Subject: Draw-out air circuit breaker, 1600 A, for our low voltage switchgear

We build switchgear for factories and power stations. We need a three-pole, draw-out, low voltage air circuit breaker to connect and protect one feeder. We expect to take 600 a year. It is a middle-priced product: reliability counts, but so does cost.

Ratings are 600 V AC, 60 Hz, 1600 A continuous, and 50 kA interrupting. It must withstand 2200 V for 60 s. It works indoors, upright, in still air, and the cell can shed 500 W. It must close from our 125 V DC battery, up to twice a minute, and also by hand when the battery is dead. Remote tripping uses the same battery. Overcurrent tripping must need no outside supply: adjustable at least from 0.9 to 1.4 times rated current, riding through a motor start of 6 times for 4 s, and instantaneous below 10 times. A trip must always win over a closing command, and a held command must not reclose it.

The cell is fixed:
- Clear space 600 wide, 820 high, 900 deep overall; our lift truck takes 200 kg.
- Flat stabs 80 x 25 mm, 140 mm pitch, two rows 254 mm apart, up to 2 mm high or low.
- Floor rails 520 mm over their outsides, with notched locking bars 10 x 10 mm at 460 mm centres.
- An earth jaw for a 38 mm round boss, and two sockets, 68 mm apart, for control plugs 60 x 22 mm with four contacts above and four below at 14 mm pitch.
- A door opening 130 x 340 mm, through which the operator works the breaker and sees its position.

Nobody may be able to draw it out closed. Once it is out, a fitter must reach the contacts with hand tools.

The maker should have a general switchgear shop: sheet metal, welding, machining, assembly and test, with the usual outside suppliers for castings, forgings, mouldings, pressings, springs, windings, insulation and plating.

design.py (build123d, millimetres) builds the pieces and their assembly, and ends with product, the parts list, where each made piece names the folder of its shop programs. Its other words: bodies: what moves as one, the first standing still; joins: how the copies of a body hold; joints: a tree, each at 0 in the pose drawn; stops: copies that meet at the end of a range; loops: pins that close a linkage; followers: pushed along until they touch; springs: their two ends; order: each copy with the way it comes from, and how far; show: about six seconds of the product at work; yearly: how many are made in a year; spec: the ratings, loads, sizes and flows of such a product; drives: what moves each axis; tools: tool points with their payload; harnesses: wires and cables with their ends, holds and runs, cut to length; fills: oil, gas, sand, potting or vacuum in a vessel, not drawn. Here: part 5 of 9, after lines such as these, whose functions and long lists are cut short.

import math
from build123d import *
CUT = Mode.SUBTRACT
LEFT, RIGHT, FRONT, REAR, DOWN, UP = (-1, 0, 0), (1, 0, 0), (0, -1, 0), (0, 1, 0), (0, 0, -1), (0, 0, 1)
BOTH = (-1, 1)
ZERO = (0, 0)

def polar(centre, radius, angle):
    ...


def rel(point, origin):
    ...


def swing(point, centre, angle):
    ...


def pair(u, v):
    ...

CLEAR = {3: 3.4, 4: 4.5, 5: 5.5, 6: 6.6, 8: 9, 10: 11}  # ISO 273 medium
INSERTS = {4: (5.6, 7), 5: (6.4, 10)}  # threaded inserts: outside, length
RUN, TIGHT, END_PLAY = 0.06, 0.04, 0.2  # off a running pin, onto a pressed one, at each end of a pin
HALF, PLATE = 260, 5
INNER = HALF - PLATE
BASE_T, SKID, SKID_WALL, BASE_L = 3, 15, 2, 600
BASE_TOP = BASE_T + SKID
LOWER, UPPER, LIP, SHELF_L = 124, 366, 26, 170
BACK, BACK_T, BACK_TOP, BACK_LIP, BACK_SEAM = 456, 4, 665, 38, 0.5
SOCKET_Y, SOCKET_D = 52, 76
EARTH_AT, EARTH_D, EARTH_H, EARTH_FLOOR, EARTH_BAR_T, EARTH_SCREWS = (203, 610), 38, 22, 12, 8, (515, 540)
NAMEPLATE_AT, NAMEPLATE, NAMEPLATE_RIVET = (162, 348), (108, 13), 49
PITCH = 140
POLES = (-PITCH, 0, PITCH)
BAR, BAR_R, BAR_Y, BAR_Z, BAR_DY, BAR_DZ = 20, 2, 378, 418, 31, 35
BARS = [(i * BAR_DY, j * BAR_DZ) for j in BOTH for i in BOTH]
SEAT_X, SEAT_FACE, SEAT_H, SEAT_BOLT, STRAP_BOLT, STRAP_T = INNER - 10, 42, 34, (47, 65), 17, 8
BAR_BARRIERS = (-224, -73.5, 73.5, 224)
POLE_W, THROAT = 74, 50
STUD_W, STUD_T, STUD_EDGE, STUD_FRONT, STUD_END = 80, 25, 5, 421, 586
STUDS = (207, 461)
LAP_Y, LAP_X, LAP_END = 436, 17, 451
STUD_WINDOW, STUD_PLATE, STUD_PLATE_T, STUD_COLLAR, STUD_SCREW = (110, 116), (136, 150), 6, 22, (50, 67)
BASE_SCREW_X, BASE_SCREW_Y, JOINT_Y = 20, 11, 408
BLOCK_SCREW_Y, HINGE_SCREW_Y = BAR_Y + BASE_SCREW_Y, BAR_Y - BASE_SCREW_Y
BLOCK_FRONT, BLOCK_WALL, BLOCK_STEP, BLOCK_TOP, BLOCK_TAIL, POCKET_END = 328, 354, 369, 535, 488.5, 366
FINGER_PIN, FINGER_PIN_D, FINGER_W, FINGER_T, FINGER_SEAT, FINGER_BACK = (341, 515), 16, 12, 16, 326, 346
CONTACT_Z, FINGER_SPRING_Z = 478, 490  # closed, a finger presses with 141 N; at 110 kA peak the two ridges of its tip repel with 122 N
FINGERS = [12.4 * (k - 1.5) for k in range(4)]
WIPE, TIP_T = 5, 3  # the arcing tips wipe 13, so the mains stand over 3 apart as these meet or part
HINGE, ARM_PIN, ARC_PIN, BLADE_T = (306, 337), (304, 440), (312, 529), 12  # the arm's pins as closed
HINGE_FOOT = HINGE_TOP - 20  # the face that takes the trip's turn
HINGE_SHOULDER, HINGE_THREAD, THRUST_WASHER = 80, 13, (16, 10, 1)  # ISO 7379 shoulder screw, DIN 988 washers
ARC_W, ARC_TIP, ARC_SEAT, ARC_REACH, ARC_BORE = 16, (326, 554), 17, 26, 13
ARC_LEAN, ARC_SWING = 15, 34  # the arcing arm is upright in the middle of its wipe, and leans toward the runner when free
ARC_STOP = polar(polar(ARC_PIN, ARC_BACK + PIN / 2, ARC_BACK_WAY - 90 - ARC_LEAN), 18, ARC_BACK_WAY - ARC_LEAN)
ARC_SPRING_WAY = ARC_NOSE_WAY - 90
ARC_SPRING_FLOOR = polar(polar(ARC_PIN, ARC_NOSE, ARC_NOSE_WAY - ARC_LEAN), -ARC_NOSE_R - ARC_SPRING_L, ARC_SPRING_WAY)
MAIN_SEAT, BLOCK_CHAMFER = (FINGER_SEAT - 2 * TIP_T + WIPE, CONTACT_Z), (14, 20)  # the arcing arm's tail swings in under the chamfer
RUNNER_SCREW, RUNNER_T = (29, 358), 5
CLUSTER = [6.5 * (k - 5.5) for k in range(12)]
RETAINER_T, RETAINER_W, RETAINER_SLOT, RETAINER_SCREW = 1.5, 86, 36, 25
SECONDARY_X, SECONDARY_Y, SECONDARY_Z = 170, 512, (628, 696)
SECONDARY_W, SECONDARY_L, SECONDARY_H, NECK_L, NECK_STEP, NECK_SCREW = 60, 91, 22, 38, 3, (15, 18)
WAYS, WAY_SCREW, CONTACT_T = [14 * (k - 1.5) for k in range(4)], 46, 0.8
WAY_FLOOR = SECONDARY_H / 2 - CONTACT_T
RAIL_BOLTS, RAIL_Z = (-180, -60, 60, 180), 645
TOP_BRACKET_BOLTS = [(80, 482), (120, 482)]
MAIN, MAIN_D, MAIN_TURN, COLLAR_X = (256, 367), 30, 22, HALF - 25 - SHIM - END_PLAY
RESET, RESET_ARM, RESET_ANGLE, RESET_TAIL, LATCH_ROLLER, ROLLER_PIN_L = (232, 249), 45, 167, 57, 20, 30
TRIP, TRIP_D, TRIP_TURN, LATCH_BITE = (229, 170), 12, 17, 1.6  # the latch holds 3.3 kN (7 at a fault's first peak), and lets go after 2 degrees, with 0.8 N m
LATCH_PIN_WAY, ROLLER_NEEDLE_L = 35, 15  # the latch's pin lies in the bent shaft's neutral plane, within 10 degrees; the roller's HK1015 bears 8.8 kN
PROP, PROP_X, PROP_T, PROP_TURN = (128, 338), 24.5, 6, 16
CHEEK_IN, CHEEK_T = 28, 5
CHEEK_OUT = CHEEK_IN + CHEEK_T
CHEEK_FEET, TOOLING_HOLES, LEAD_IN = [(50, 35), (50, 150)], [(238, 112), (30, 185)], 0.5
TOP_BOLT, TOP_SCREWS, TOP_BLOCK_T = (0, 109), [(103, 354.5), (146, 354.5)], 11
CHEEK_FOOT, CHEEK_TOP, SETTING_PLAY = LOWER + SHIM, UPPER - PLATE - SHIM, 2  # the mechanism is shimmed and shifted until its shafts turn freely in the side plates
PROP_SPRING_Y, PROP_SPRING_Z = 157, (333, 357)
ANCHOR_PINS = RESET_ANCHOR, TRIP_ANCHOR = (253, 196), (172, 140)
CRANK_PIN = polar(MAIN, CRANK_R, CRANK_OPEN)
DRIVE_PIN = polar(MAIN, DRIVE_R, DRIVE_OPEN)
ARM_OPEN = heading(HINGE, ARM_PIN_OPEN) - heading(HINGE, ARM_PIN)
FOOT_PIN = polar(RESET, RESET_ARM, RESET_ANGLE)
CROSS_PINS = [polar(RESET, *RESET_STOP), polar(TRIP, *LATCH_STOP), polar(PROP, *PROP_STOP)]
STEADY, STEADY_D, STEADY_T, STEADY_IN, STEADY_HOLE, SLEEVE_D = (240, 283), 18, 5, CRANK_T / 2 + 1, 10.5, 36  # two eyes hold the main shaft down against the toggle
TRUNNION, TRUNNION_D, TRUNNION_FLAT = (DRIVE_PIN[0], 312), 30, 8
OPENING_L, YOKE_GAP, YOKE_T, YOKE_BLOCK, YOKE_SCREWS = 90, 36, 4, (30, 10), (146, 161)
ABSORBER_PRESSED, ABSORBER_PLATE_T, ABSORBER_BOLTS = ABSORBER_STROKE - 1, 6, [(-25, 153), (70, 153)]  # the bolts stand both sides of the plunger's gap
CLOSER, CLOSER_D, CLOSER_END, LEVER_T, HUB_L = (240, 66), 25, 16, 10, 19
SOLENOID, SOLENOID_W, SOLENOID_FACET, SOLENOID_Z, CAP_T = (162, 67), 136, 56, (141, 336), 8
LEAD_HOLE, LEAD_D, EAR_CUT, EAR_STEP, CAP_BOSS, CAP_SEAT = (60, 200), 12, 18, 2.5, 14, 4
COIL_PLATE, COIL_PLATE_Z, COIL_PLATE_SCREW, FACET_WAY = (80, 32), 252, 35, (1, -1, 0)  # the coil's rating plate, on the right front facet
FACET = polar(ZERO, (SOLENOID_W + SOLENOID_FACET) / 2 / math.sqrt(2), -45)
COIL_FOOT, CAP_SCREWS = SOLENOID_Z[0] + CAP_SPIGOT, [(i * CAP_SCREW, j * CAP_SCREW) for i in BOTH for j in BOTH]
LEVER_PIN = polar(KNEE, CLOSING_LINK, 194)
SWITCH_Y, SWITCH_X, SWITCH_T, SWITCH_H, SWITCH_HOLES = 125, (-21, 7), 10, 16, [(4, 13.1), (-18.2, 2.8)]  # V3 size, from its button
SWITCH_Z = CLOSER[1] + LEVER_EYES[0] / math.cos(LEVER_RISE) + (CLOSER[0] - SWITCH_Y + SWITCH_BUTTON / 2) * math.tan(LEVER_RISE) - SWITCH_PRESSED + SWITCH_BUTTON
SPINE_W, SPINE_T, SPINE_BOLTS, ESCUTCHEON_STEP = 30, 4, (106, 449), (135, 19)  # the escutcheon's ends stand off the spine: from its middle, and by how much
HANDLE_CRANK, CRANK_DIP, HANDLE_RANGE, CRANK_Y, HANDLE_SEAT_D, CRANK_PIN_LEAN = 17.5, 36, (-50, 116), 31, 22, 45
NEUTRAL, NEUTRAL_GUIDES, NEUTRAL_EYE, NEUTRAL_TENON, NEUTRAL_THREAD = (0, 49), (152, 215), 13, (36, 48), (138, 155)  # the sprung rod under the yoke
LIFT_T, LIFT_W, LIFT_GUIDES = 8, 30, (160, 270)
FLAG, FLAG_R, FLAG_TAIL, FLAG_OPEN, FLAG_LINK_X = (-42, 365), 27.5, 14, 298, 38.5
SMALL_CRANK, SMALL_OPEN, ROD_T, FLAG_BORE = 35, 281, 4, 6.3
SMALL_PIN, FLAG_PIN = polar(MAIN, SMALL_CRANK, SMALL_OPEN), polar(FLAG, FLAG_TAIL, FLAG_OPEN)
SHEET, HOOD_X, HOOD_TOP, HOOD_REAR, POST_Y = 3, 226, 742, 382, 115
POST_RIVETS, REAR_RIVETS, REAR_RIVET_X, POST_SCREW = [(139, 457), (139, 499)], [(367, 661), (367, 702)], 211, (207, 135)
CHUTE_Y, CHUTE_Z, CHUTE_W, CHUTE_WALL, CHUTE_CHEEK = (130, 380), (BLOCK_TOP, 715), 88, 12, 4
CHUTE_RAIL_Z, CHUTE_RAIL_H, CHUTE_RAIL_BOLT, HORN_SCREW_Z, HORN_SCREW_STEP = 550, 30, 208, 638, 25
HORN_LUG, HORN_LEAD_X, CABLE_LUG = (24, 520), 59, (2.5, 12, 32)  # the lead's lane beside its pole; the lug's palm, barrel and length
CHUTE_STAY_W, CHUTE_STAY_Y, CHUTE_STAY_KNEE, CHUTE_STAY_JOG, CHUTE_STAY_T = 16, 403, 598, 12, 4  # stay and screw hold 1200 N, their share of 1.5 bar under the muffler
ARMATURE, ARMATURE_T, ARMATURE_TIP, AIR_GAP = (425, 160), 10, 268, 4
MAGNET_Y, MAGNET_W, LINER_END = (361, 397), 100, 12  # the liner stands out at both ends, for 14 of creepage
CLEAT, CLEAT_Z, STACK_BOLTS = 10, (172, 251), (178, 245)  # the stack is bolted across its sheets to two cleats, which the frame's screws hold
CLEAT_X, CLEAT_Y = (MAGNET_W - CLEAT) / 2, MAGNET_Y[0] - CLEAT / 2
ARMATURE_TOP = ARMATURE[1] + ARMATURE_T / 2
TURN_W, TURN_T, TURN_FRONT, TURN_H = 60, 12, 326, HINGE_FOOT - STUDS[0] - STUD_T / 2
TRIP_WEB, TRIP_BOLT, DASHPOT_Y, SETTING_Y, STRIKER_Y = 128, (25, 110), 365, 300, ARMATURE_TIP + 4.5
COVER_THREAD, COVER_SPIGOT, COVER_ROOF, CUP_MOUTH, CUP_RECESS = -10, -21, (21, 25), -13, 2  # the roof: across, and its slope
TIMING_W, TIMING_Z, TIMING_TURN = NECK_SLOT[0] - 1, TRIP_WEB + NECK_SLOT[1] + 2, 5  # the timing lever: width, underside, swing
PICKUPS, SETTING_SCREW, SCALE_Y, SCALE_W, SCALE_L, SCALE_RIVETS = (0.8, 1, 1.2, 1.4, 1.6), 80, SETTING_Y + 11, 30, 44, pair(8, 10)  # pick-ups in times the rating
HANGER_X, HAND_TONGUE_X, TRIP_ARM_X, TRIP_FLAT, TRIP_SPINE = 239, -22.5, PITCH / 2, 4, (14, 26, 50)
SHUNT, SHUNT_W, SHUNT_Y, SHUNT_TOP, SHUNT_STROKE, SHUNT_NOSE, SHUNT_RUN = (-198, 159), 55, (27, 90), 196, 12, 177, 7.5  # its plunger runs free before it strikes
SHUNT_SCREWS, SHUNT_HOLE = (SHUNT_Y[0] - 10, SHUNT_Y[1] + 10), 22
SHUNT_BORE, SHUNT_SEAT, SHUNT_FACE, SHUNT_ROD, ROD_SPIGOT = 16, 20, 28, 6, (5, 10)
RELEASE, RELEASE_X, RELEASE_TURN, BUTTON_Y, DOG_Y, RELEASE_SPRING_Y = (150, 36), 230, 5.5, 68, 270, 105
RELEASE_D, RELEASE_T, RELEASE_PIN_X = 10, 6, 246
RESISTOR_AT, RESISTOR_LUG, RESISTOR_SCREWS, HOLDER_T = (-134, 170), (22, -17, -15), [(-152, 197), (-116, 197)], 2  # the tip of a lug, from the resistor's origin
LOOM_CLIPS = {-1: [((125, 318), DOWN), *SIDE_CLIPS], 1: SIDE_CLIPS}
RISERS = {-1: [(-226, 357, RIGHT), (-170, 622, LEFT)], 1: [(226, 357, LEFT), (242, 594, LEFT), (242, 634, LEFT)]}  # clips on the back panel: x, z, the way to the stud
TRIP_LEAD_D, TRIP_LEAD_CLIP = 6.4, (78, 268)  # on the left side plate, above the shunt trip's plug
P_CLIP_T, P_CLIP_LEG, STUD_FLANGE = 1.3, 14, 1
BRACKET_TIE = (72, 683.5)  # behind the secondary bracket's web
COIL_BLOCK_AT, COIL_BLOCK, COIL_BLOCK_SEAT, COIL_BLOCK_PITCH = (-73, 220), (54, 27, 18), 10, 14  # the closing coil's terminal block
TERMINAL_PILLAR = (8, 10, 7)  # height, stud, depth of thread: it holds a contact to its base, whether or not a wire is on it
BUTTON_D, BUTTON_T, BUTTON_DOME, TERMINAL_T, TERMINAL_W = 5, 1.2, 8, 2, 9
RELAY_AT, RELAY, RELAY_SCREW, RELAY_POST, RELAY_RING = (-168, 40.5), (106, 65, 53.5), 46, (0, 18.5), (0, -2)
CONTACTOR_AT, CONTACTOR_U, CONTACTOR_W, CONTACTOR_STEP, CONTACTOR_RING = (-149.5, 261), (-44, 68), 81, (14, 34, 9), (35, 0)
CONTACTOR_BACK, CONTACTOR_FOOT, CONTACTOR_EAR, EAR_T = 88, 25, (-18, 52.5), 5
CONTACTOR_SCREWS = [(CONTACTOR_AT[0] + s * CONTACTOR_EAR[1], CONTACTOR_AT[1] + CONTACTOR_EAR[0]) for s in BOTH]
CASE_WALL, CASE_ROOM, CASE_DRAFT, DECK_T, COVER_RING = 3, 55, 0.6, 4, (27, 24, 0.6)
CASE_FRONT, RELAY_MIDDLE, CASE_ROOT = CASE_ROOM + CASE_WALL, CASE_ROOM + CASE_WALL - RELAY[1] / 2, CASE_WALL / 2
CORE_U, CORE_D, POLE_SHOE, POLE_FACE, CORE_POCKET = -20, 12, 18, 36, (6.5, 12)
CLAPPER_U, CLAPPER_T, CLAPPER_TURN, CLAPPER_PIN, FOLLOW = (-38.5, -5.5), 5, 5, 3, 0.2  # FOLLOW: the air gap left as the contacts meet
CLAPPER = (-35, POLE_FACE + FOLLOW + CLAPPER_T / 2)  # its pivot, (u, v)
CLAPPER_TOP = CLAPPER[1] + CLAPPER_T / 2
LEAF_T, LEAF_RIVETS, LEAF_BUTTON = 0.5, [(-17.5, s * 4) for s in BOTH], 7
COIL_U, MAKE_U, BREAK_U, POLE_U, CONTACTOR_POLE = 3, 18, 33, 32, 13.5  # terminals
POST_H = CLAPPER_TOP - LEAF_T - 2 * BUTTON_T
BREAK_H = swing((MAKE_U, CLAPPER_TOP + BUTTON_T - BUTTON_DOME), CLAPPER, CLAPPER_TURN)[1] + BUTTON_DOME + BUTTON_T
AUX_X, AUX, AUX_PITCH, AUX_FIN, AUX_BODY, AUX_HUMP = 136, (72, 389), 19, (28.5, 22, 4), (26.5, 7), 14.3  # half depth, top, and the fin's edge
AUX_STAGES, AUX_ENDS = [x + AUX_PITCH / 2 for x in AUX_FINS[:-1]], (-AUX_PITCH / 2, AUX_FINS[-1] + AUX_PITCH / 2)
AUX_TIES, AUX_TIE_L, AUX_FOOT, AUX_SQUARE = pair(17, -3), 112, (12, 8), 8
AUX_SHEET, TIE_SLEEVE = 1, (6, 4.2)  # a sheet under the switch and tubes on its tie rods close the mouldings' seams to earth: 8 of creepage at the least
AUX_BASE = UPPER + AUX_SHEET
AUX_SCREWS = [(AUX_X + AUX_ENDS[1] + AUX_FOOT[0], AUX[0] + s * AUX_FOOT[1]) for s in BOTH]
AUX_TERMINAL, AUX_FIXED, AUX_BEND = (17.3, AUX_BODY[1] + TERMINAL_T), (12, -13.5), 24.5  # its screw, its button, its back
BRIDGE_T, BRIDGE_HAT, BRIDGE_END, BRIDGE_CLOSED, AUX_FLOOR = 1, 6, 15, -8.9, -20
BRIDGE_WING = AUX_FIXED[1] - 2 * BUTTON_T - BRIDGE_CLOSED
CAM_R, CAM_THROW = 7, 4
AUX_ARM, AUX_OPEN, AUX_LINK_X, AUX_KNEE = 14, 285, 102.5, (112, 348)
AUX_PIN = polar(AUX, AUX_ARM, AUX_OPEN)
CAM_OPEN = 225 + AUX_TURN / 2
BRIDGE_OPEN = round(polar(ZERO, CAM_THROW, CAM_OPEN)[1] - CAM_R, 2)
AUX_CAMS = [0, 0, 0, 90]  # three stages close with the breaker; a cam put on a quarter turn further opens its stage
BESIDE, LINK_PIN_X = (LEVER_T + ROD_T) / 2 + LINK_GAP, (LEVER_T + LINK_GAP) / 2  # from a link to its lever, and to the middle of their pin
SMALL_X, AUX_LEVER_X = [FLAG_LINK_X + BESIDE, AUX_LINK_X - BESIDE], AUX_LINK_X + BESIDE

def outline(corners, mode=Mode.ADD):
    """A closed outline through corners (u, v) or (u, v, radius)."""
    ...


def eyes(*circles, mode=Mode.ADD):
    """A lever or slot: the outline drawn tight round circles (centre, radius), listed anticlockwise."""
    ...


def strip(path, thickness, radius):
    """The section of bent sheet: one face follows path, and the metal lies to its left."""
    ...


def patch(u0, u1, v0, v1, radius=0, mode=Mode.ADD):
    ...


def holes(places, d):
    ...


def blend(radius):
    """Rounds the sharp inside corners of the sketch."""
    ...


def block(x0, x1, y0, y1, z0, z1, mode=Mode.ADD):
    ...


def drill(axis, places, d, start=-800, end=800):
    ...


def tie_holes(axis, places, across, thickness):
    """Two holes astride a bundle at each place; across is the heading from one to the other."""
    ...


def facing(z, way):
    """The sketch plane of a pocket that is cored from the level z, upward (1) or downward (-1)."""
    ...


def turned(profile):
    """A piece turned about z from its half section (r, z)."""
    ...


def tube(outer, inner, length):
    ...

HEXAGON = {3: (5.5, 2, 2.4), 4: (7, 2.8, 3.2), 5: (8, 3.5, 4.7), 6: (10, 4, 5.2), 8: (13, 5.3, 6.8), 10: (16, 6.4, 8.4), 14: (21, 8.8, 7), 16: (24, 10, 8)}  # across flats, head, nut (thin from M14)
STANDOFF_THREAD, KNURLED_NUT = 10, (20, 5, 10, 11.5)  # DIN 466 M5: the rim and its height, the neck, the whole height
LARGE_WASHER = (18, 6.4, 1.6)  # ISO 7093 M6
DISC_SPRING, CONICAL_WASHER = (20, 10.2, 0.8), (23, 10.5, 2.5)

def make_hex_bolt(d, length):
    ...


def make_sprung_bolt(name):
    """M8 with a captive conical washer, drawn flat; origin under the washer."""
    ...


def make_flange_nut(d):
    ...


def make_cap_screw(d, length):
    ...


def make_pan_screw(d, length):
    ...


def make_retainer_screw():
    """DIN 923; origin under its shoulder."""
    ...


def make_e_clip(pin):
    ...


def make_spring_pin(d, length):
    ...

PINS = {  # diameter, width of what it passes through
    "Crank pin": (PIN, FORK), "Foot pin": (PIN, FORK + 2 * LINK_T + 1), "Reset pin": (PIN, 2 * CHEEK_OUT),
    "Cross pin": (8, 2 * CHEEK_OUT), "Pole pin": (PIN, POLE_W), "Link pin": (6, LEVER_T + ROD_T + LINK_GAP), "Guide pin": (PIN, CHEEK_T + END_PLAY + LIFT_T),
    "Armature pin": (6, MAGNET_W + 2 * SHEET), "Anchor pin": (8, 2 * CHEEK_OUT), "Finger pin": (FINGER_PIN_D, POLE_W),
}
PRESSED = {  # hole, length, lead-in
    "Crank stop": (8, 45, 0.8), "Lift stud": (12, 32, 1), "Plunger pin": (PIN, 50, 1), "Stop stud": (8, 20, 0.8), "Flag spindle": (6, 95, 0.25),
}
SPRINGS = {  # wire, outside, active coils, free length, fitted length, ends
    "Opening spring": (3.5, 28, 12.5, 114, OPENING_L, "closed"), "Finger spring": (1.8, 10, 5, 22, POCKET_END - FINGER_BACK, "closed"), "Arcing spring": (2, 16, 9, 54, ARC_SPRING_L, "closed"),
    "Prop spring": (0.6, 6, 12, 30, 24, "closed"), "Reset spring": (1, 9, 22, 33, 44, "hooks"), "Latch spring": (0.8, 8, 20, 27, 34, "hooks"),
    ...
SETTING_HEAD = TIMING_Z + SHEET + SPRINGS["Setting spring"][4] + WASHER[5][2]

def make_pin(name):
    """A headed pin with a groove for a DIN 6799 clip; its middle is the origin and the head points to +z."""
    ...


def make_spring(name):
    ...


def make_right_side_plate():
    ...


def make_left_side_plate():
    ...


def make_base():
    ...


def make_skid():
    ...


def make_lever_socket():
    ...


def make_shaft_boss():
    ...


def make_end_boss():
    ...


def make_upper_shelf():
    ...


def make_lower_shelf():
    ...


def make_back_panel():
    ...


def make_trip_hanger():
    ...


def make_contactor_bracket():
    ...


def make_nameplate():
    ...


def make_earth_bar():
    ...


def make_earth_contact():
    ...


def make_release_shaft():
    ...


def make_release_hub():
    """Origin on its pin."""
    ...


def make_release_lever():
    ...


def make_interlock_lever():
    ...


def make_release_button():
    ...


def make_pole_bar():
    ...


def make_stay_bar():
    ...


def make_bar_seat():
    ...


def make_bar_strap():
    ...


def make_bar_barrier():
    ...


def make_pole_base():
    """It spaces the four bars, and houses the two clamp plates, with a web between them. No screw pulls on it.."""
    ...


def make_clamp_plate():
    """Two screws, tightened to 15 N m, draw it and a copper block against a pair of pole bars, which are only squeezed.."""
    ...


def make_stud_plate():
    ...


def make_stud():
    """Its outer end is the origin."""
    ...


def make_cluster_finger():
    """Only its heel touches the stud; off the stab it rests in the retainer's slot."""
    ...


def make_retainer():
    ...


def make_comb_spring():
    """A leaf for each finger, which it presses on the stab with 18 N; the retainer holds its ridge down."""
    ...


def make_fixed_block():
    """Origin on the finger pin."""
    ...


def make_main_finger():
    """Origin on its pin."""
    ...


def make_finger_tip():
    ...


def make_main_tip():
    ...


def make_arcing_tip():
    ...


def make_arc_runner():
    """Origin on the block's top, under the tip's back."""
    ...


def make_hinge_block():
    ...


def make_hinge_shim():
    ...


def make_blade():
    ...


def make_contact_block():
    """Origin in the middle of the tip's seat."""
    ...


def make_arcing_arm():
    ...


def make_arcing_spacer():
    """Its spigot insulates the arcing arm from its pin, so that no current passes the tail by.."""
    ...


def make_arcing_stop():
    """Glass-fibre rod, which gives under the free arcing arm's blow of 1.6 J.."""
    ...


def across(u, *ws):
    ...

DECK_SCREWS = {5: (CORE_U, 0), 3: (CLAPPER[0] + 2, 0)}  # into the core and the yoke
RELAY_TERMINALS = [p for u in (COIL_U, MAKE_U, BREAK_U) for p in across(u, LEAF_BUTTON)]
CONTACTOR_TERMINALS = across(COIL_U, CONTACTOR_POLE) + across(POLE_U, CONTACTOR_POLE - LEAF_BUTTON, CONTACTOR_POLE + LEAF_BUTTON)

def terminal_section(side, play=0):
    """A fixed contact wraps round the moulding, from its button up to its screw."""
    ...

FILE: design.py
def make_auxiliary_moulding():
    """A barrier, with half the chamber of a stage in each face."""
    (reach, top, edge), (half, roof), low, end = AUX_FIN, AUX_BODY, AUX_BASE - AUX[1], AUX_PITCH / 2
    with BuildPart() as piece:
        with BuildSketch(Plane.YZ):
            outline([*pair(reach, low), (reach, top, 2), (3, top), *pair(-3, top - 3), (-3, top), (-reach, top, 2)])
        extrude(amount=end, both=True, taper=CASE_DRAFT)
        with BuildSketch(Plane.XZ):
            outline([*pair(end, low), *pair(-edge / 2, top)])
        extrude(amount=reach, both=True, mode=Mode.INTERSECT)
        with BuildSketch(Plane.YZ):
            patch(-half, half, low, roof)
            Circle(AUX_HUMP)
        extrude(amount=end, both=True, taper=CASE_DRAFT)
        for s in BOTH:
            with BuildSketch(Plane((s * end, 0, 0), x_dir=(0, -s, 0), z_dir=(-s, 0, 0))):
                Circle(CAM_R + CAM_THROW + 0.6)
                patch(-BRIDGE_END - 1, BRIDGE_END + 1, AUX_FLOOR, AUX_FIXED[1] + TERMINAL_T, 1)
                for side in BOTH:
                    terminal_section(side, 0.08)
                    patch(side * (AUX_TERMINAL[0] - HEXAGON[4][0] / 2 - 0.1), side * (AUX_BEND - 1), roof - 4, roof)  # the terminal's nut
                    patch(side * 3.1, side * (BRIDGE_HAT - BRIDGE_T - END_PLAY), low, BRIDGE_OPEN - BRIDGE_T - 0.9, 0.5, CUT)  # guides the bridge and its spring
                patch(-9, 9, AUX_FIXED[1], 0)
            extrude(amount=TERMINAL_W / 2, taper=CASE_DRAFT, mode=CUT)
        with BuildSketch(Plane.YZ):
            Circle(CAM_R + 0.2)
            with Locations(*AUX_TIES):
                Circle(TIE_SLEEVE[0] / 2 + 0.1)
        extrude(amount=end, both=True, taper=-CASE_DRAFT, mode=CUT)
    return piece.part


def make_auxiliary_sheet():
    """Origin on the shelf, under the first moulding."""
    with BuildPart() as sheet:
        with BuildSketch():
            patch(AUX_ENDS[0] - SHEET, AUX_ENDS[1] + SHEET, -AUX_FIN[0], AUX_FIN[0], 1)
            patch(AUX_ENDS[1], AUX_ENDS[1] + AUX_FOOT[0] + 6, -AUX_FOOT[1] - 7, AUX_FOOT[1] + 7, 1)
            blend(2)
            holes([rel(p, (AUX_X, AUX[0])) for p in AUX_SCREWS], CLEAR[5])
        extrude(amount=AUX_SHEET)
    return sheet.part


def make_tie_sleeve():
    return tube(*TIE_SLEEVE, AUX_ENDS[1] - AUX_ENDS[0] - 2 * END_PLAY)


def make_auxiliary_terminal():
    with BuildPart() as terminal:
        with BuildSketch(Plane.YZ):
            terminal_section(1)
        extrude(amount=TERMINAL_W / 2, both=True)
        drill("z", [(0, AUX_TERMINAL[0])], CLEAR[4], 0, AUX_TERMINAL[1])
    return terminal.part


def make_auxiliary_bridge():
    """Origin on its crown, where the cam bears.."""
    half = [(BRIDGE_END, BRIDGE_WING), (BRIDGE_HAT, BRIDGE_WING), (BRIDGE_HAT, 0)]
    with BuildPart() as bridge:
        with BuildSketch(Plane.YZ):
            strip([*half, *((-y, z) for y, z in half[::-1])], BRIDGE_T, BRIDGE_T)
        extrude(amount=TERMINAL_W / 2 - 2 * END_PLAY, both=True)
    return bridge.part


def make_auxiliary_cam():
    with BuildPart() as cam:
        with BuildSketch(Plane.YZ):
            SlotCenterToCenter(2 * CAM_THROW, 2 * CAM_R)
        extrude(amount=SHEET, both=True)
        with BuildSketch(Plane.YZ):
            Circle(CAM_R - 0.05)
        extrude(amount=(AUX_PITCH - END_PLAY) / 2, both=True, taper=CASE_DRAFT)
        with BuildSketch(Plane.YZ):
            Rectangle(AUX_SQUARE + RUN, AUX_SQUARE + RUN)
        extrude(amount=AUX_PITCH / 2, both=True, taper=-CASE_DRAFT, mode=CUT)
    return cam.part


def spindle_profile():
    r, corner, start, end = (AUX_SQUARE - RUN) / 2, AUX_SQUARE * 0.71, AUX_LEVER_X - AUX_X - LEVER_T / 2, AUX_ENDS[1] + SHEET + 1
    left, right = AUX_ENDS[0] + 2 * END_PLAY, AUX_ENDS[1] - 2 * END_PLAY
    return [(0, start), (r - 0.5, start), (r, start + 0.5), (r, left), (corner, left), (corner, right), (r, right), (r, end - 0.5), (r - 0.5, end), (0, end)]


def make_auxiliary_spindle():
    with BuildPart() as spindle:
        add(turned(spindle_profile()), rotation=(0, 90, 0))
        Box(2 * AUX_TIE_L, AUX_SQUARE, AUX_SQUARE, mode=Mode.INTERSECT)  # drives the cams
        drill("z", [(AUX_LEVER_X - AUX_X, 0)], 3)
    return spindle.part


def make_auxiliary_plate():
    with BuildPart() as plate:
        with BuildSketch(Plane.YZ):
            patch(-AUX_BEND - 1, AUX_BEND + 1, AUX_FLOOR - 1.5, AUX_HUMP, 4)
            holes([ZERO], AUX_SQUARE)
            holes(AUX_TIES, CLEAR[4])
        extrude(amount=-SHEET)
    return plate.part


def make_auxiliary_bracket():
    low, (screw, spread) = AUX_BASE - AUX[1], AUX_FOOT
    with BuildPart() as bracket:
        with BuildSketch(Plane.XZ):
            strip([(0, AUX_HUMP), (0, low), (screw + 6, low)], SHEET, SHEET)
        extrude(amount=AUX_BEND + 1, both=True)
        fillet(bracket.edges().filter_by(Axis.X).group_by(Axis.Z)[-1] + bracket.edges().filter_by(Axis.Z).group_by(Axis.X)[-1], 8)
        drill("x", [ZERO], AUX_SQUARE)
        drill("x", AUX_TIES, CLEAR[4])
        drill("z", across(screw, spread), CLEAR[5])
    return bracket.part


def make_auxiliary_collar():
    return tube(16, AUX_SQUARE + 0.2, AUX_X + AUX_ENDS[0] - SHEET - AUX_LEVER_X - LEVER_T / 2 - 0.5)


def make_auxiliary_lever():
    pin = polar(ZERO, AUX_ARM, AUX_OPEN - CAM_OPEN)
    with BuildPart() as lever:
        with BuildSketch(Plane.YZ):
            eyes((ZERO, 11), (pin, 6))
            holes([ZERO], AUX_SQUARE)
            holes([pin], 6)
        extrude(amount=LEVER_T / 2, both=True)
        drill("z", [ZERO], 3)
    return lever.part


def kneed_link(knee, end):
    """From a small crank's pin."""
    knee, end = rel(knee, SMALL_PIN), rel(end, SMALL_PIN)
    with BuildPart() as link:
        with BuildSketch(Plane.YZ):
            eyes((ZERO, 6), (knee, 6))
            eyes((knee, 6), (end, 6))
            holes([ZERO, end], 6)
        extrude(amount=ROD_T / 2, both=True)
    return link.part


def make_auxiliary_link():
    return kneed_link(AUX_KNEE, AUX_PIN)  # it rises through the shelf


# ---------------------------------------------------------------- secondary disconnects
def secondary_cores():
    """The pockets in a secondary block's rear end.."""
    with BuildPart() as cores:
        with BuildSketch(Plane.XZ.offset(-SECONDARY_L)):
            with Locations(*[(x, 0) for x in WAYS]):
                RectangleRounded(10.5, 12, 2.5)
        extrude(amount=SECONDARY_L - WAY_SCREW - 7, taper=1)
    return cores.part


def make_secondary_block():
    """Origin in the middle of its height, at the neck's end; the neck's seat faces down."""
    half = SECONDARY_H / 2
    with BuildPart() as piece:
        with BuildSketch():
            patch(-SECONDARY_W / 2, SECONDARY_W / 2, NECK_L, SECONDARY_L, 3)
        extrude(amount=half, both=True, taper=1)
        for way, height in ((1, half), (-1, NECK_STEP)):
            with BuildSketch(facing(0, way)):
                patch(-25, 25, 0, NECK_L + 5, 4)
            extrude(amount=height, taper=1)
        with BuildSketch(facing(-NECK_STEP, 1)):
            patch(-8, 8, 5, NECK_L - 2, 3)
        extrude(amount=9, taper=2, mode=CUT)
        add(secondary_cores(), mode=CUT)
        with Locations(*[(x, SECONDARY_L, s * half) for x in WAYS for s in BOTH]):
            Box(9.4, 2 * (SECONDARY_L - NECK_L - 2), 2 * (half - WAY_FLOOR), mode=CUT)
        for s in BOTH:
            drill("z", [(x, WAY_SCREW) for x in WAYS], INSERTS[4][0], s * WAY_FLOOR, s * (WAY_FLOOR - INSERTS[4][1] - 1))
        drill("z", pair(*NECK_SCREW), INSERTS[5][0])
    return piece.part


def make_secondary_contact():
    with BuildPart() as contact:
        with BuildSketch(Plane.YZ):
            strip([(-5, 0), (10, 0), (32, 6), (42, 3)], CONTACT_T, 4)
        extrude(amount=4.5, both=True)
        drill("z", [ZERO], CLEAR[4])
    return contact.part


def make_secondary_rail():
    """Origin on the back panel's rear face, level with the lower block's seat."""
    y, z = SECONDARY_Y - BACK - BACK_T, RAIL_Z - SECONDARY_Z[0] + NECK_STEP
    with BuildPart() as rail:
        with BuildSketch(Plane.YZ):
            strip([(0, z + 9), (0, -SHEET), (y + NECK_L - 2, -SHEET)], SHEET, SHEET)
        extrude(amount=SECONDARY_X + 30, both=True)
        block(-HALF, SECONDARY_X - 30, 25, 100, -10, 10, CUT)
        drill("y", [(x, z) for x in RAIL_BOLTS], CLEAR[6])
        drill("z", [(SECONDARY_X + u, y + v) for u, v in pair(*NECK_SCREW)], CLEAR[5])
    return rail.part


def make_secondary_bracket():
    """Origin on the back panel's top, ahead of the upper block's middle."""
    top, y = SECONDARY_Z[1] + NECK_STEP + SHEET - BACK_TOP, SECONDARY_Y - BACK
    with BuildPart() as bracket:
        with BuildSketch(Plane.YZ.offset(-110)):
            strip([(y + NECK_L - 2, top), (2, top), (2, 0), (BACK_LIP - 2, 0)], SHEET, SHEET)
        extrude(amount=155)
        block(-110, -30, 18, 100, top - 10, top, CUT)
        block(30, 45, 18, 100, top - 10, top, CUT)
        drill("z", [rel(p, (SECONDARY_X, BACK)) for p in TOP_BRACKET_BOLTS], CLEAR[6])
        drill("z", pair(NECK_SCREW[0], y + NECK_SCREW[1]), CLEAR[5])
        tie_holes("y", [rel(BRACKET_TIE, (SECONDARY_X, BACK_TOP))], 90, SHEET)
    return bracket.part


# ---------------------------------------------------------------- places
def at(x, point, angle=0):
    return Pos(x, *point) * Rot(angle, 0, 0)


def on(x, y, z, way):
    """A round piece or screw at that point, its own +z (a screw's head) toward way."""
    return Location(Plane((x, y, z), x_dir=UP if abs(way[2]) < 1e-9 else RIGHT, z_dir=way))


def opened(point):
    """Where a point of the closed arm lies now."""
    return swing(point, HINGE, ARM_OPEN)


def copies(piece, places):
    return [place * piece for place in places]


def raised(places, height):
    return [place * Pos(0, 0, height) for place in places]


def behind(places, grip):
    """Where the nuts of these screws sit."""
    return [place * Pos(0, 0, -grip) * Rot(0, 180, 0) for place in places]


POLE = list(enumerate(POLES, 1))
OUTER = list(enumerate((-PITCH, PITCH), 1))
ALL_STUDS = [(x, z) for z in STUDS for x in POLES]
ALL_FINGERS = list(enumerate([x + dx for x in POLES for dx in FINGERS], 1))
SEATS = [(s * SEAT_X, j) for j in BOTH for s in BOTH]

TURN_Z, KNOB_Z = STUDS[0] + STUD_T / 2, SETTING_HEAD - SETTING_SCREW + KNURLED_NUT[3]
CHUTE_STAYS, CHUTE_LOCKS = [Pos(x, CHUTE_STAY_Y, BLOCK_TAIL) for x in POLES], [on(x, CHUTE_STAY_Y, HORN_SCREW_Z, REAR) for x in POLES]
YOKE_BOLTS = [Pos(x, y, UPPER) for _, x in OUTER for y in YOKE_SCREWS]
FOOT_BOLTS = [Pos(*p, CHEEK_FOOT + CHEEK_T) for foot in CHEEK_FEET for p in pair(*foot)]
ABSORBER_PLATE_BOLTS = [Pos(s * (PITCH + x), y, LOWER + ABSORBER_PLATE_T) for s in BOTH for x, y in ABSORBER_BOLTS]
STEADY_BOLTS = [on(s * CHEEK_OUT, *STEADY, (s, 0, 0)) for s in BOTH]
STUD_PLATE_BOLTS = [on(x + i * STUD_SCREW[0], BACK + BACK_T + STUD_PLATE_T, z + j * STUD_SCREW[1], REAR) for x, z in ALL_STUDS for i in BOTH for j in BOTH]
TRIP_FRAME_BOLTS = [on(x + u, BACK - SHEET, z, FRONT) for x in POLES for u, z in pair(*TRIP_BOLT)]
HORN_SCREWS, POST_BOLTS = [on(x, CHUTE_Y[0], HORN_SCREW_Z + z, FRONT) for x in POLES for z in (0, HORN_SCREW_STEP)], [Pos(*p, UPPER + SHEET) for p in pair(*POST_SCREW)]
HORN_LUGS = [on(x + HORN_LUG[0], CHUTE_Y[0] + CHUTE_WALL, HORN_LUG[1], FRONT) for x in POLES]
RETURN_LUGS = [Location(Plane((x + LAP_X, JOINT_Y, HINGE_FOOT - TURN_T), x_dir=(-1, 1, 0), z_dir=DOWN)) for x in POLES]
ARCING_ARMS = [at(x, opened(ARC_PIN), ARM_OPEN - ARC_LEAN) for x in POLES]
HINGE_SEATS = [on(x + s * POLE_W / 2, *HINGE, (s, 0, 0)) for x in POLES for s in BOTH]
HINGE_ENDS = [on(x - HINGE_SHOULDER / 2, *HINGE, LEFT) for x in POLES]
STACK_SEATS = [on(x + u, MAGNET_Y[1], z, REAR) for x in POLES for level in STACK_BOLTS for u, z in pair(CLEAT_X, level)]
COIL_PLATE_SEAT = Pos(*SOLENOID, 0) * on(*FACET, COIL_PLATE_Z, FACET_WAY)
SWITCH = Pos(SOLENOID[0], SWITCH_Y, SWITCH_Z)
SWITCH_SEATS = [SWITCH * on(x, -SWITCH_T / 2, z, FRONT) for x, z in SWITCH_HOLES]
CRANK_PIN_WAY = tuple(Vector(LEFT).rotate(Axis.Y, CRANK_PIN_LEAN))
ARC_SPRING_OUT, LATCH_PIN_OUT = ((0, *polar(ZERO, 1, way)) for way in (ARC_SPRING_WAY + ARM_OPEN, LATCH_PIN_WAY))
SHUNT_FEET, SPINE_SEATS = [Pos(SHUNT[0], y, LOWER + SHEET) for y in SHUNT_SCREWS], [on(0, -SPINE_T, z, FRONT) for z in SPINE_BOLTS]
CONTACTOR_EARS = [on(x, CONTACTOR_BACK - EAR_T, z, FRONT) for x, z in CONTACTOR_SCREWS]
RESISTOR_FEET = [on(x, CONTACTOR_BACK - HOLDER_T, z, FRONT) for x, z in RESISTOR_SCREWS]
SECONDARY_RAIL_BOLTS, SECONDARY_BRACKET_BOLTS = [on(x, BACK, RAIL_Z, FRONT) for x in RAIL_BOLTS], [Pos(*p, BACK_TOP + SHEET) for p in TOP_BRACKET_BOLTS]
TOP_BLOCK_SCREWS = [on(s * CHEEK_OUT, *p, (s, 0, 0)) for s in BOTH for p in TOP_SCREWS]
CAP_BOLTS = [on(SOLENOID[0] + u, SOLENOID[1] + v, SOLENOID_Z[0] - CAP_SEAT, DOWN) for u, v in CAP_SCREWS]
LOOM_STUDS = {s: [Location(Plane(Vector(s * INNER, *p) + Vector(leg) * P_CLIP_LEG, x_dir=leg, z_dir=(-s, 0, 0))) for p, leg in LOOM_CLIPS[s]] for s in BOTH}
RISER_STUDS = {s: [Location(Plane(Vector(x, BACK, z) + Vector(leg) * P_CLIP_LEG, x_dir=leg, z_dir=FRONT)) for x, z, leg in RISERS[s]] for s in BOTH}
STUDDED = [(plate, place) for plate, places in (("Left side plate-1", LOOM_STUDS[-1]), ("Back panel-1", RISER_STUDS[-1]), ("Right side plate-1", LOOM_STUDS[1]), ("Back panel-1", RISER_STUDS[1])) for place in places]
TRIP_LEAD_STUD = Location(Plane((-INNER, TRIP_LEAD_CLIP[0] + P_CLIP_LEG, TRIP_LEAD_CLIP[1]), x_dir=REAR, z_dir=RIGHT))
STUDDED.append(("Left side plate-1", TRIP_LEAD_STUD))
ALL_LOOM_STUDS, COIL_BLOCK_BACK = [place for _, place in STUDDED], Location(Plane((COIL_BLOCK_AT[0], CONTACTOR_BACK, COIL_BLOCK_AT[1]), x_dir=RIGHT, z_dir=FRONT))
STAGES = list(enumerate([AUX_X + x for x in AUX_STAGES], 1))
STAGE_SPRINGS = {n: f"{'Break' if turn else 'Make'} stage spring-{AUX_CAMS[:n].count(turn)}" for n, turn in enumerate(AUX_CAMS, 1)}
AUX_TERMINALS = [at(x, AUX) * Rot(0, 0, turn) for turn in (180, 0) for _, x in STAGES]  # front, then rear
AUX_SEATS = [place * Pos(0, *AUX_TERMINAL) * Rot(0, 0, -90) for place in AUX_TERMINALS]
WAY_SEATS = {(row, s, way): Pos(SECONDARY_X + x, SECONDARY_Y + WAY_SCREW, z + s * WAY_FLOOR) * Rot(0, 90 - 90 * s, 0) for row, z in enumerate(SECONDARY_Z) for s in BOTH for way, x in enumerate(WAYS)}
TIES = [(AUX[0] + y, AUX[1] + z) for y, z in AUX_TIES]
DECKS = {  # the face of each base, by the body that moves on it
    **{name: Plane((RELAY_AT[0], RELAY_AT[1] + RELAY_MIDDLE, UPPER + (k + 0.5) * RELAY[2]), x_dir=RIGHT, z_dir=FRONT) for k, name in enumerate(("closing relay", "cutoff relay"))},
    "contactor": Plane((CONTACTOR_AT[0], CONTACTOR_BACK - CONTACTOR_FOOT, CONTACTOR_AT[1]), x_dir=UP, z_dir=FRONT),
}
*RELAYS, CONTACTOR = MAGNETS = [Location(deck) for deck in DECKS.values()]
CLAPPERS = [place * Pos(CLAPPER[0], 0, CLAPPER[1]) * Rot(0, -CLAPPER_TURN, 0) * Pos(-CLAPPER[0], 0, -CLAPPER[1]) for place in MAGNETS]
LEAVES = [place * Pos(*p, CLAPPER_TOP - LEAF_T) for place, heads in zip(CLAPPERS, ([(MAKE_U, 0)], [(MAKE_U, 0)], across(POLE_U, CONTACTOR_POLE))) for p in heads]
COVER_POSTS = [*(place * Pos(*RELAY_POST) for place in RELAYS), CONTACTOR * Rot(0, 0, 90)]
TERMINALS = [[place * Pos(*p) for p in terminals] for place, terminals in zip(MAGNETS, (RELAY_TERMINALS, RELAY_TERMINALS, CONTACTOR_TERMINALS))]  # of each: coil first
BEHIND = Pos(0, 0, -DECK_T) * Rot(0, 180, 0)  # from a base's face to its back
RELAY_YOKE_SCREWS = [place * Pos(*DECK_SCREWS[3]) * BEHIND for place in MAGNETS]
TERMINAL_BACKS = {(unit, k): place * BEHIND for unit, places in enumerate(TERMINALS) for k, place in enumerate(places)}
TERMINAL_SEATS = {key: place * Pos(0, 0, TERMINAL_PILLAR[0]) for key, place in TERMINAL_BACKS.items()}
JUMPERS = {"Relay link": [(1, 2, 4), (1, 1, 3)], "Contactor link": [(2, 0, 2)]}  # unit, and the two terminals
LINKED = [(unit, k) for links in JUMPERS.values() for unit, *ends in links for k in ends]
JUMPER_SEATS = {name: [Location(Plane(TERMINAL_SEATS[unit, a].position, x_dir=TERMINAL_SEATS[unit, b].position - TERMINAL_SEATS[unit, a].position, z_dir=REAR)) for unit, a, b in links]
                for name, links in JUMPERS.items()}
CONTACTS = {  # the copies of each holder, and the buttons on one
    "Auxiliary terminal": (AUX_TERMINALS, [on(0, *AUX_FIXED, DOWN)]),
    "Auxiliary bridge": ([at(x, AUX) * Pos(0, 0, BRIDGE_CLOSED if turn else BRIDGE_OPEN) for (_, x), turn in zip(STAGES, AUX_CAMS)], [Pos(0, s * AUX_FIXED[0], BRIDGE_WING) for s in BOTH]),
    "Contact post": ([*TERMINALS[0][2:4], *TERMINALS[1][2:4], *TERMINALS[2][2:]], [Pos(0, 0, POST_H)]),
    "Break contact": ([*TERMINALS[0][4:], *TERMINALS[1][4:]], [on(MAKE_U - BREAK_U, 0, BREAK_H, DOWN)]),
    "Contact leaf": (LEAVES, [on(0, s * LEAF_BUTTON, z, way) for z, way in ((0, DOWN), (LEAF_T, UP)) for s in BOTH]),
}
BUTTONS = [(f"{name}-{n}", place * seat) for name, (places, seats) in CONTACTS.items() for n, place in enumerate(places, 1)
           for seat in (seats if n <= len(RELAYS) else seats[:2])]  # the contactor's leaves have no break contacts
PIN_PLACES = {  # body, middle x, (y, z)
    "Crank pin": [*(("main shaft", x, p) for p in (CRANK_PIN, DRIVE_PIN) for x in POLES), ("closing shaft", 0, LEVER_PIN)],
    "Foot pin": [("reset lever", 0, FOOT_PIN)],
    "Reset pin": [("frame", 0, RESET)],
    "Cross pin": [("frame", 0, p) for p in CROSS_PINS],
    "Anchor pin": [("frame", 0, p) for p in ANCHOR_PINS],
    "Finger pin": [("frame", x, FINGER_PIN) for x in POLES],
    "Pole pin": [(f"arm {n}", x, opened(p)) for p in (ARM_PIN, ARC_PIN) for n, x in POLE],
    "Link pin": [("main shaft", FLAG_LINK_X + LINK_PIN_X, SMALL_PIN), ("flag", FLAG_LINK_X - LINK_PIN_X, FLAG_PIN), ("main shaft", AUX_LINK_X - LINK_PIN_X, SMALL_PIN), ("auxiliary spindle", AUX_LINK_X + LINK_PIN_X, AUX_PIN)],
    "Guide pin": [("frame", PINS["Guide pin"][1] / 2 - CHEEK_OUT, (SOLENOID[1], z)) for z in LIFT_GUIDES],
    "Armature pin": [("frame", x, ARMATURE) for x in POLES],
}
SPRING_PLACES = {  # body at the start, its point, the way to the other end, body there
    "Opening spring": [(f"trunnion {n}", (x, TRUNNION[0], TRUNNION[1] - TRUNNION_FLAT), DOWN, f"spring rod {n}") for n, x in OUTER],
    "Finger spring": [("frame", (x, POCKET_END, FINGER_SPRING_Z), FRONT, f"main finger {n}") for n, x in ALL_FINGERS],
    "Arcing spring": [(f"arm {n}", (x, *opened(ARC_SPRING_FLOOR)), ARC_SPRING_OUT, f"arcing arm {n}") for n, x in POLE],
    "Prop spring": [("frame", (s * (PROP_X - 1), PROP_SPRING_Y, PROP_SPRING_Z[1]), DOWN, "prop") for s in BOTH],
    "Reset spring": [("frame", (0, RESET_ANCHOR[0], RESET_ANCHOR[1] + 4), UP, "reset lever")],
    "Latch spring": [("frame", (0, TRIP_ANCHOR[0] + 4, TRIP_ANCHOR[1]), REAR, "trip shaft")],
    "Handle spring": [("frame", (*NEUTRAL, NEUTRAL_GUIDES[0] + PLATE), UP, "neutral rod")],
    "Setting spring": [(f"timing lever {n}", (x, SETTING_Y, TIMING_Z + SHEET), UP, "frame") for n, x in POLE],
    "Dashpot spring": [("frame", (x, DASHPOT_Y, TRIP_WEB + COVER_SPIGOT), DOWN, f"piston {n}") for n, x in POLE],
    "Instant spring": [(f"piston {n}", (x, DASHPOT_Y, ARMATURE_TOP + LARGE_WASHER[2]), UP, f"piston {n}") for n, x in POLE],
    "Shunt spring": [("shunt plunger", (SHUNT[0], SHUNT_Y[0] + SHUNT_FACE, SHUNT[1]), REAR, "frame")],
    "Release spring": [("frame", (s * RELEASE_X, RELEASE_SPRING_Y, BASE_TOP), UP, "release") for s in BOTH],
    **{spring: [("frame", tuple(DECKS[name].from_local_coords((CORE_U, 0, POLE_FACE - CORE_POCKET[1]))), FRONT, name) for name in names]
       for spring, names in (("Relay spring", ("closing relay", "contactor")), ("Cutoff spring", ("cutoff relay",)))},
    **{name: [(f"bridge {n}", (x, AUX[0], AUX[1] + AUX_FLOOR + SPRINGS[name][4]), DOWN, "frame") for n, x in STAGES if STAGE_SPRINGS[n].startswith(name)]
       for name in ("Make stage spring", "Break stage spring")},
}


def pins(name, piece=None):
    return copies(piece or make_pin(name), [on(x, *p, RIGHT) for _, x, p in PIN_PLACES[name]])


def clips(name):
    d, width = PINS[name]
    return copies(make_e_clip(d), [on(x - width / 2 - END_PLAY, *p, LEFT) * Rot(0, 0, 180) for _, x, p in PIN_PLACES[name]])


def centred(name, x, place):
    """Where a pressed pin starts, that lies across with its middle at x."""
    return on(x - PRESSED[name][1] / 2, *place, RIGHT)


def spring_pins(d, length, middles):
    return copies(make_spring_pin(d, length), [middle * Pos(0, 0, length / 2) for middle in middles])


def springs(name):
    return copies(make_spring(name), [on(*point, way) for _, point, way, _ in SPRING_PLACES[name]])


if __name__ == "__main__":
    assembly = Compound(children=[
        # frame
        Pos(0, 0, 0) * make_base(),  # Base-1
        *copies(make_skid(), [Pos(s * (HALF - SKID / 2), BASE_L / 2, SKID / 2) for s in BOTH]),  # Skid
        Pos(0, SOCKET_Y, BASE_TOP) * make_lever_socket(),  # Lever socket-1
        Pos(HALF, 0, 0) * make_right_side_plate(),  # Right side plate-1
        Pos(-HALF, 0, 0) * make_left_side_plate(),  # Left side plate-1
        *copies(make_shaft_boss(), [on(s * INNER, *MAIN, (-s, 0, 0)) for s in BOTH]),  # Shaft boss
        on(INNER, *CLOSER, LEFT) * make_end_boss(),  # End boss-1
        Pos(0, 0, LOWER) * make_lower_shelf(),  # Lower shelf-1
        Pos(0, 0, UPPER) * make_upper_shelf(),  # Upper shelf-1
        Pos(0, BACK, 0) * make_back_panel(),  # Back panel-1
        *copies(make_trip_hanger(), [at(s * HANGER_X, TRIP) for s in BOTH]),  # Trip hanger
        Pos(0, 0, 0) * make_contactor_bracket(),  # Contactor bracket-1
        Pos(NAMEPLATE_AT[0], 0, NAMEPLATE_AT[1]) * make_nameplate(),  # Nameplate-1
        *copies(make_pan_screw(4, 6), [on(NAMEPLATE_AT[0] + s * NAMEPLATE_RIVET, -1, NAMEPLATE_AT[1], FRONT) for s in BOTH]),  # Nameplate screw
        Pos(*EARTH_AT, BASE_TOP) * make_earth_bar(),  # Earth bar-1
        *copies(make_hex_bolt(8, 20), [Pos(EARTH_AT[0], y, BASE_TOP + EARTH_BAR_T) for y in EARTH_SCREWS]),  # Earth bolt
        *copies(make_flange_nut(8), [on(EARTH_AT[0], y, SKID, DOWN) for y in EARTH_SCREWS]),  # Earth nut
        Pos(*EARTH_AT, BASE_TOP + EARTH_BAR_T) * make_earth_contact(),  # Earth contact-1
        Pos(*EARTH_AT, BASE_TOP + EARTH_BAR_T + EARTH_FLOOR) * make_cap_screw(8, 20),  # Earth screw-1
        # draw-out release
        at(0, RELEASE) * make_release_shaft(),  # Release shaft-1
        at(RELEASE_X, RELEASE) * make_release_lever(),  # Release lever-1
        at(-RELEASE_X, RELEASE) * make_interlock_lever(),  # Interlock lever-1
        *copies(make_release_hub(), [at(s * RELEASE_PIN_X, RELEASE) * Rot(0, 0, 90 - 90 * s) for s in BOTH]),  # Release hub
        *spring_pins(4, 20, [at(s * RELEASE_PIN_X, RELEASE) for s in BOTH]),  # Release pin
        Pos(-RELEASE_X, BUTTON_Y, RELEASE[1] - 2) * make_release_button(),  # Release button-1
        *springs("Release spring"),  # Release spring
        # pole supports
        *copies(make_pole_bar(), [Pos(0, BAR_Y + y, BAR_Z + z) for y, z in BARS if y < 0 or z > 0]),  # Pole bar
        Pos(0, BAR_Y + BAR_DY, BAR_Z - BAR_DZ) * make_stay_bar(),  # Stay bar-1
        *copies(make_bar_seat(), [at(x, (BAR_Y, BAR_Z), 90 - 90 * j) for x, j in SEATS]),  # Bar seat
        *copies(make_hex_bolt(8, 20), [on(math.copysign(HALF, x), BAR_Y + i * SEAT_BOLT[0], BAR_Z + j * SEAT_BOLT[1], (x, 0, 0)) for x, j in SEATS for i in BOTH]),  # Seat bolt
        *copies(make_bar_strap(), [on(x, BAR_Y + i * BAR_DY, BAR_Z + j * (BAR_DZ - BAR / 2), (0, 0, -j)) for x, j in SEATS for i in BOTH]),  # Bar strap
        *copies(make_hex_bolt(6, 35), [on(x, BAR_Y + i * BAR_DY + k * STRAP_BOLT, BAR_Z + j * (BAR_DZ - BAR / 2 - STRAP_T), (0, 0, -j)) for x, j in SEATS for i in BOTH for k in BOTH]),  # Strap bolt
        *copies(make_bar_barrier(), [Pos(x, BAR_Y, BAR_Z) for x in BAR_BARRIERS]),  # Bar barrier
        *copies(make_pole_base(), [Pos(x, BAR_Y, BAR_Z) for x in POLES]),  # Pole base
        *copies(make_clamp_plate(), [at(x, (BAR_Y, BAR_Z), turn) * Pos(0, 0, BAR_DZ - BAR / 2) for x in POLES for turn in (180, 0)]),  # Clamp plate
        *copies(make_stud_plate(), [Pos(x, BACK + BACK_T, z) for x, z in ALL_STUDS]),  # Stud plate
        *copies(make_hex_bolt(6, 16), STUD_PLATE_BOLTS),  # Stud plate bolt
        *copies(make_flange_nut(6), behind(STUD_PLATE_BOLTS, STUD_PLATE_T + BACK_T)),  # Stud plate nut
        # studs and primary disconnects
        *copies(make_stud(), [Pos(x, STUD_END, z) for x, z in ALL_STUDS]),  # Stud
        *copies(make_retainer(), [Pos(x, STUD_END, z) for x, z in ALL_STUDS]),  # Retainer
        *copies(make_retainer_screw(), [on(x + s * RETAINER_SCREW, STUD_END, z, REAR) for x, z in ALL_STUDS for s in BOTH]),  # Retainer screw
        *copies(make_cluster_finger(), [Pos(x + dx, STUD_END, z) * Rot(0, turn, 0) for turn in (0, 180) for x, z in ALL_STUDS for dx in CLUSTER]),  # Cluster finger
        *copies(make_comb_spring(), [Pos(x, STUD_END, z) * Rot(0, turn, 0) for turn in (0, 180) for x, z in ALL_STUDS]),  # Comb spring
        # fixed contacts
        *copies(make_fixed_block(), [at(x, FINGER_PIN) for x in POLES]),  # Fixed block
        *copies(make_sprung_bolt("Block screw"), [Pos(x + s * BASE_SCREW_X, BLOCK_SCREW_Y, BLOCK_TAIL) for x in POLES for s in BOTH]),  # Block screw
        *copies(make_sprung_bolt("Hinge block bolt"), [on(x + s * BASE_SCREW_X, HINGE_SCREW_Y, HINGE_FOOT - TURN_T, DOWN) for x in POLES for s in BOTH]),  # Hinge block bolt
        *copies(tube(*CONICAL_WASHER), [Pos(x + s * LAP_X, LAP_Y, z) for z in (TURN_Z + TURN_T, BLOCK_TAIL) for x in POLES for s in BOTH]),  # Conical washer
        *copies(tube(*CONICAL_WASHER), [on(x + s * LAP_X, JOINT_Y, HINGE_FOOT - TURN_T - CABLE_LUG[0] * (s > 0), DOWN) for x in POLES for s in BOTH]),  # Conical washer

        *copies(make_hex_bolt(10, 35), [Pos(x + s * LAP_X, LAP_Y, z + CONICAL_WASHER[2]) for z in (TURN_Z + TURN_T, BLOCK_TAIL) for x in POLES for s in BOTH]),  # Joint bolt
        *copies(make_hex_bolt(10, 30), [on(x - LAP_X, JOINT_Y, HINGE_FOOT - TURN_T - CONICAL_WASHER[2], DOWN) for x in POLES]),  # Turn bolt
        *copies(make_hex_bolt(10, 35), raised(RETURN_LUGS, CABLE_LUG[0] + CONICAL_WASHER[2])),  # Joint bolt
        *copies(make_main_finger(), [at(x, FINGER_PIN) for _, x in ALL_FINGERS]),  # Main finger
        *copies(make_finger_tip(), [at(x, (FINGER_SEAT, CONTACT_Z), 180) for _, x in ALL_FINGERS]),  # Finger tip
        *springs("Finger spring"),  # Finger spring
        *pins("Finger pin"),  # Finger pin
        *clips("Finger pin"),  # Finger pin clip
        *copies(make_arc_runner(), [Pos(x, ARC_TIP[0] + TIP_T, BLOCK_TOP) for x in POLES]),  # Arc runner
        *copies(make_cap_screw(6, 16), [Pos(x + u, v, BLOCK_TOP + RUNNER_T) for x in POLES for u, v in pair(*RUNNER_SCREW)]),  # Runner screw
        *copies(make_arcing_tip(), [at(x, (ARC_TIP[0] + TIP_T, ARC_TIP[1]), 180) for x in POLES]),  # Arcing tip
        # moving contacts
        *copies(make_hinge_block(), [at(x, HINGE) for x in POLES]),  # Hinge block
        *copies(make_hinge_shim(), [on(x + s * THROAT / 2, *HINGE, (-s, 0, 0)) for x in POLES for s in BOTH]),  # Hinge shim
        *copies(make_blade(), [at(x + s * (THROAT + BLADE_T) / 2, HINGE, ARM_OPEN) for x in POLES for s in BOTH]),  # Blade
        *copies(make_contact_block(), [at(x, opened(MAIN_SEAT), ARM_OPEN) for x in POLES]),  # Contact block
        *copies(make_main_tip(), [at(x, opened(MAIN_SEAT), ARM_OPEN) for x in POLES]),  # Main tip
        *copies(make_arcing_arm(), ARCING_ARMS),  # Arcing arm
        *copies(make_arcing_tip(), [place * Pos(0, ARC_SEAT, ARC_REACH) for place in ARCING_ARMS]),  # Arcing tip
        *copies(make_arcing_stop(), [at(x, opened(ARC_STOP)) for x in POLES]),  # Arcing stop
        *copies(make_arcing_spacer(), [on(x + s * THROAT / 2, *opened(ARC_PIN), (-s, 0, 0)) for x in POLES for s in BOTH]),  # Arcing spacer
        *springs("Arcing spring"),  # Arcing spring
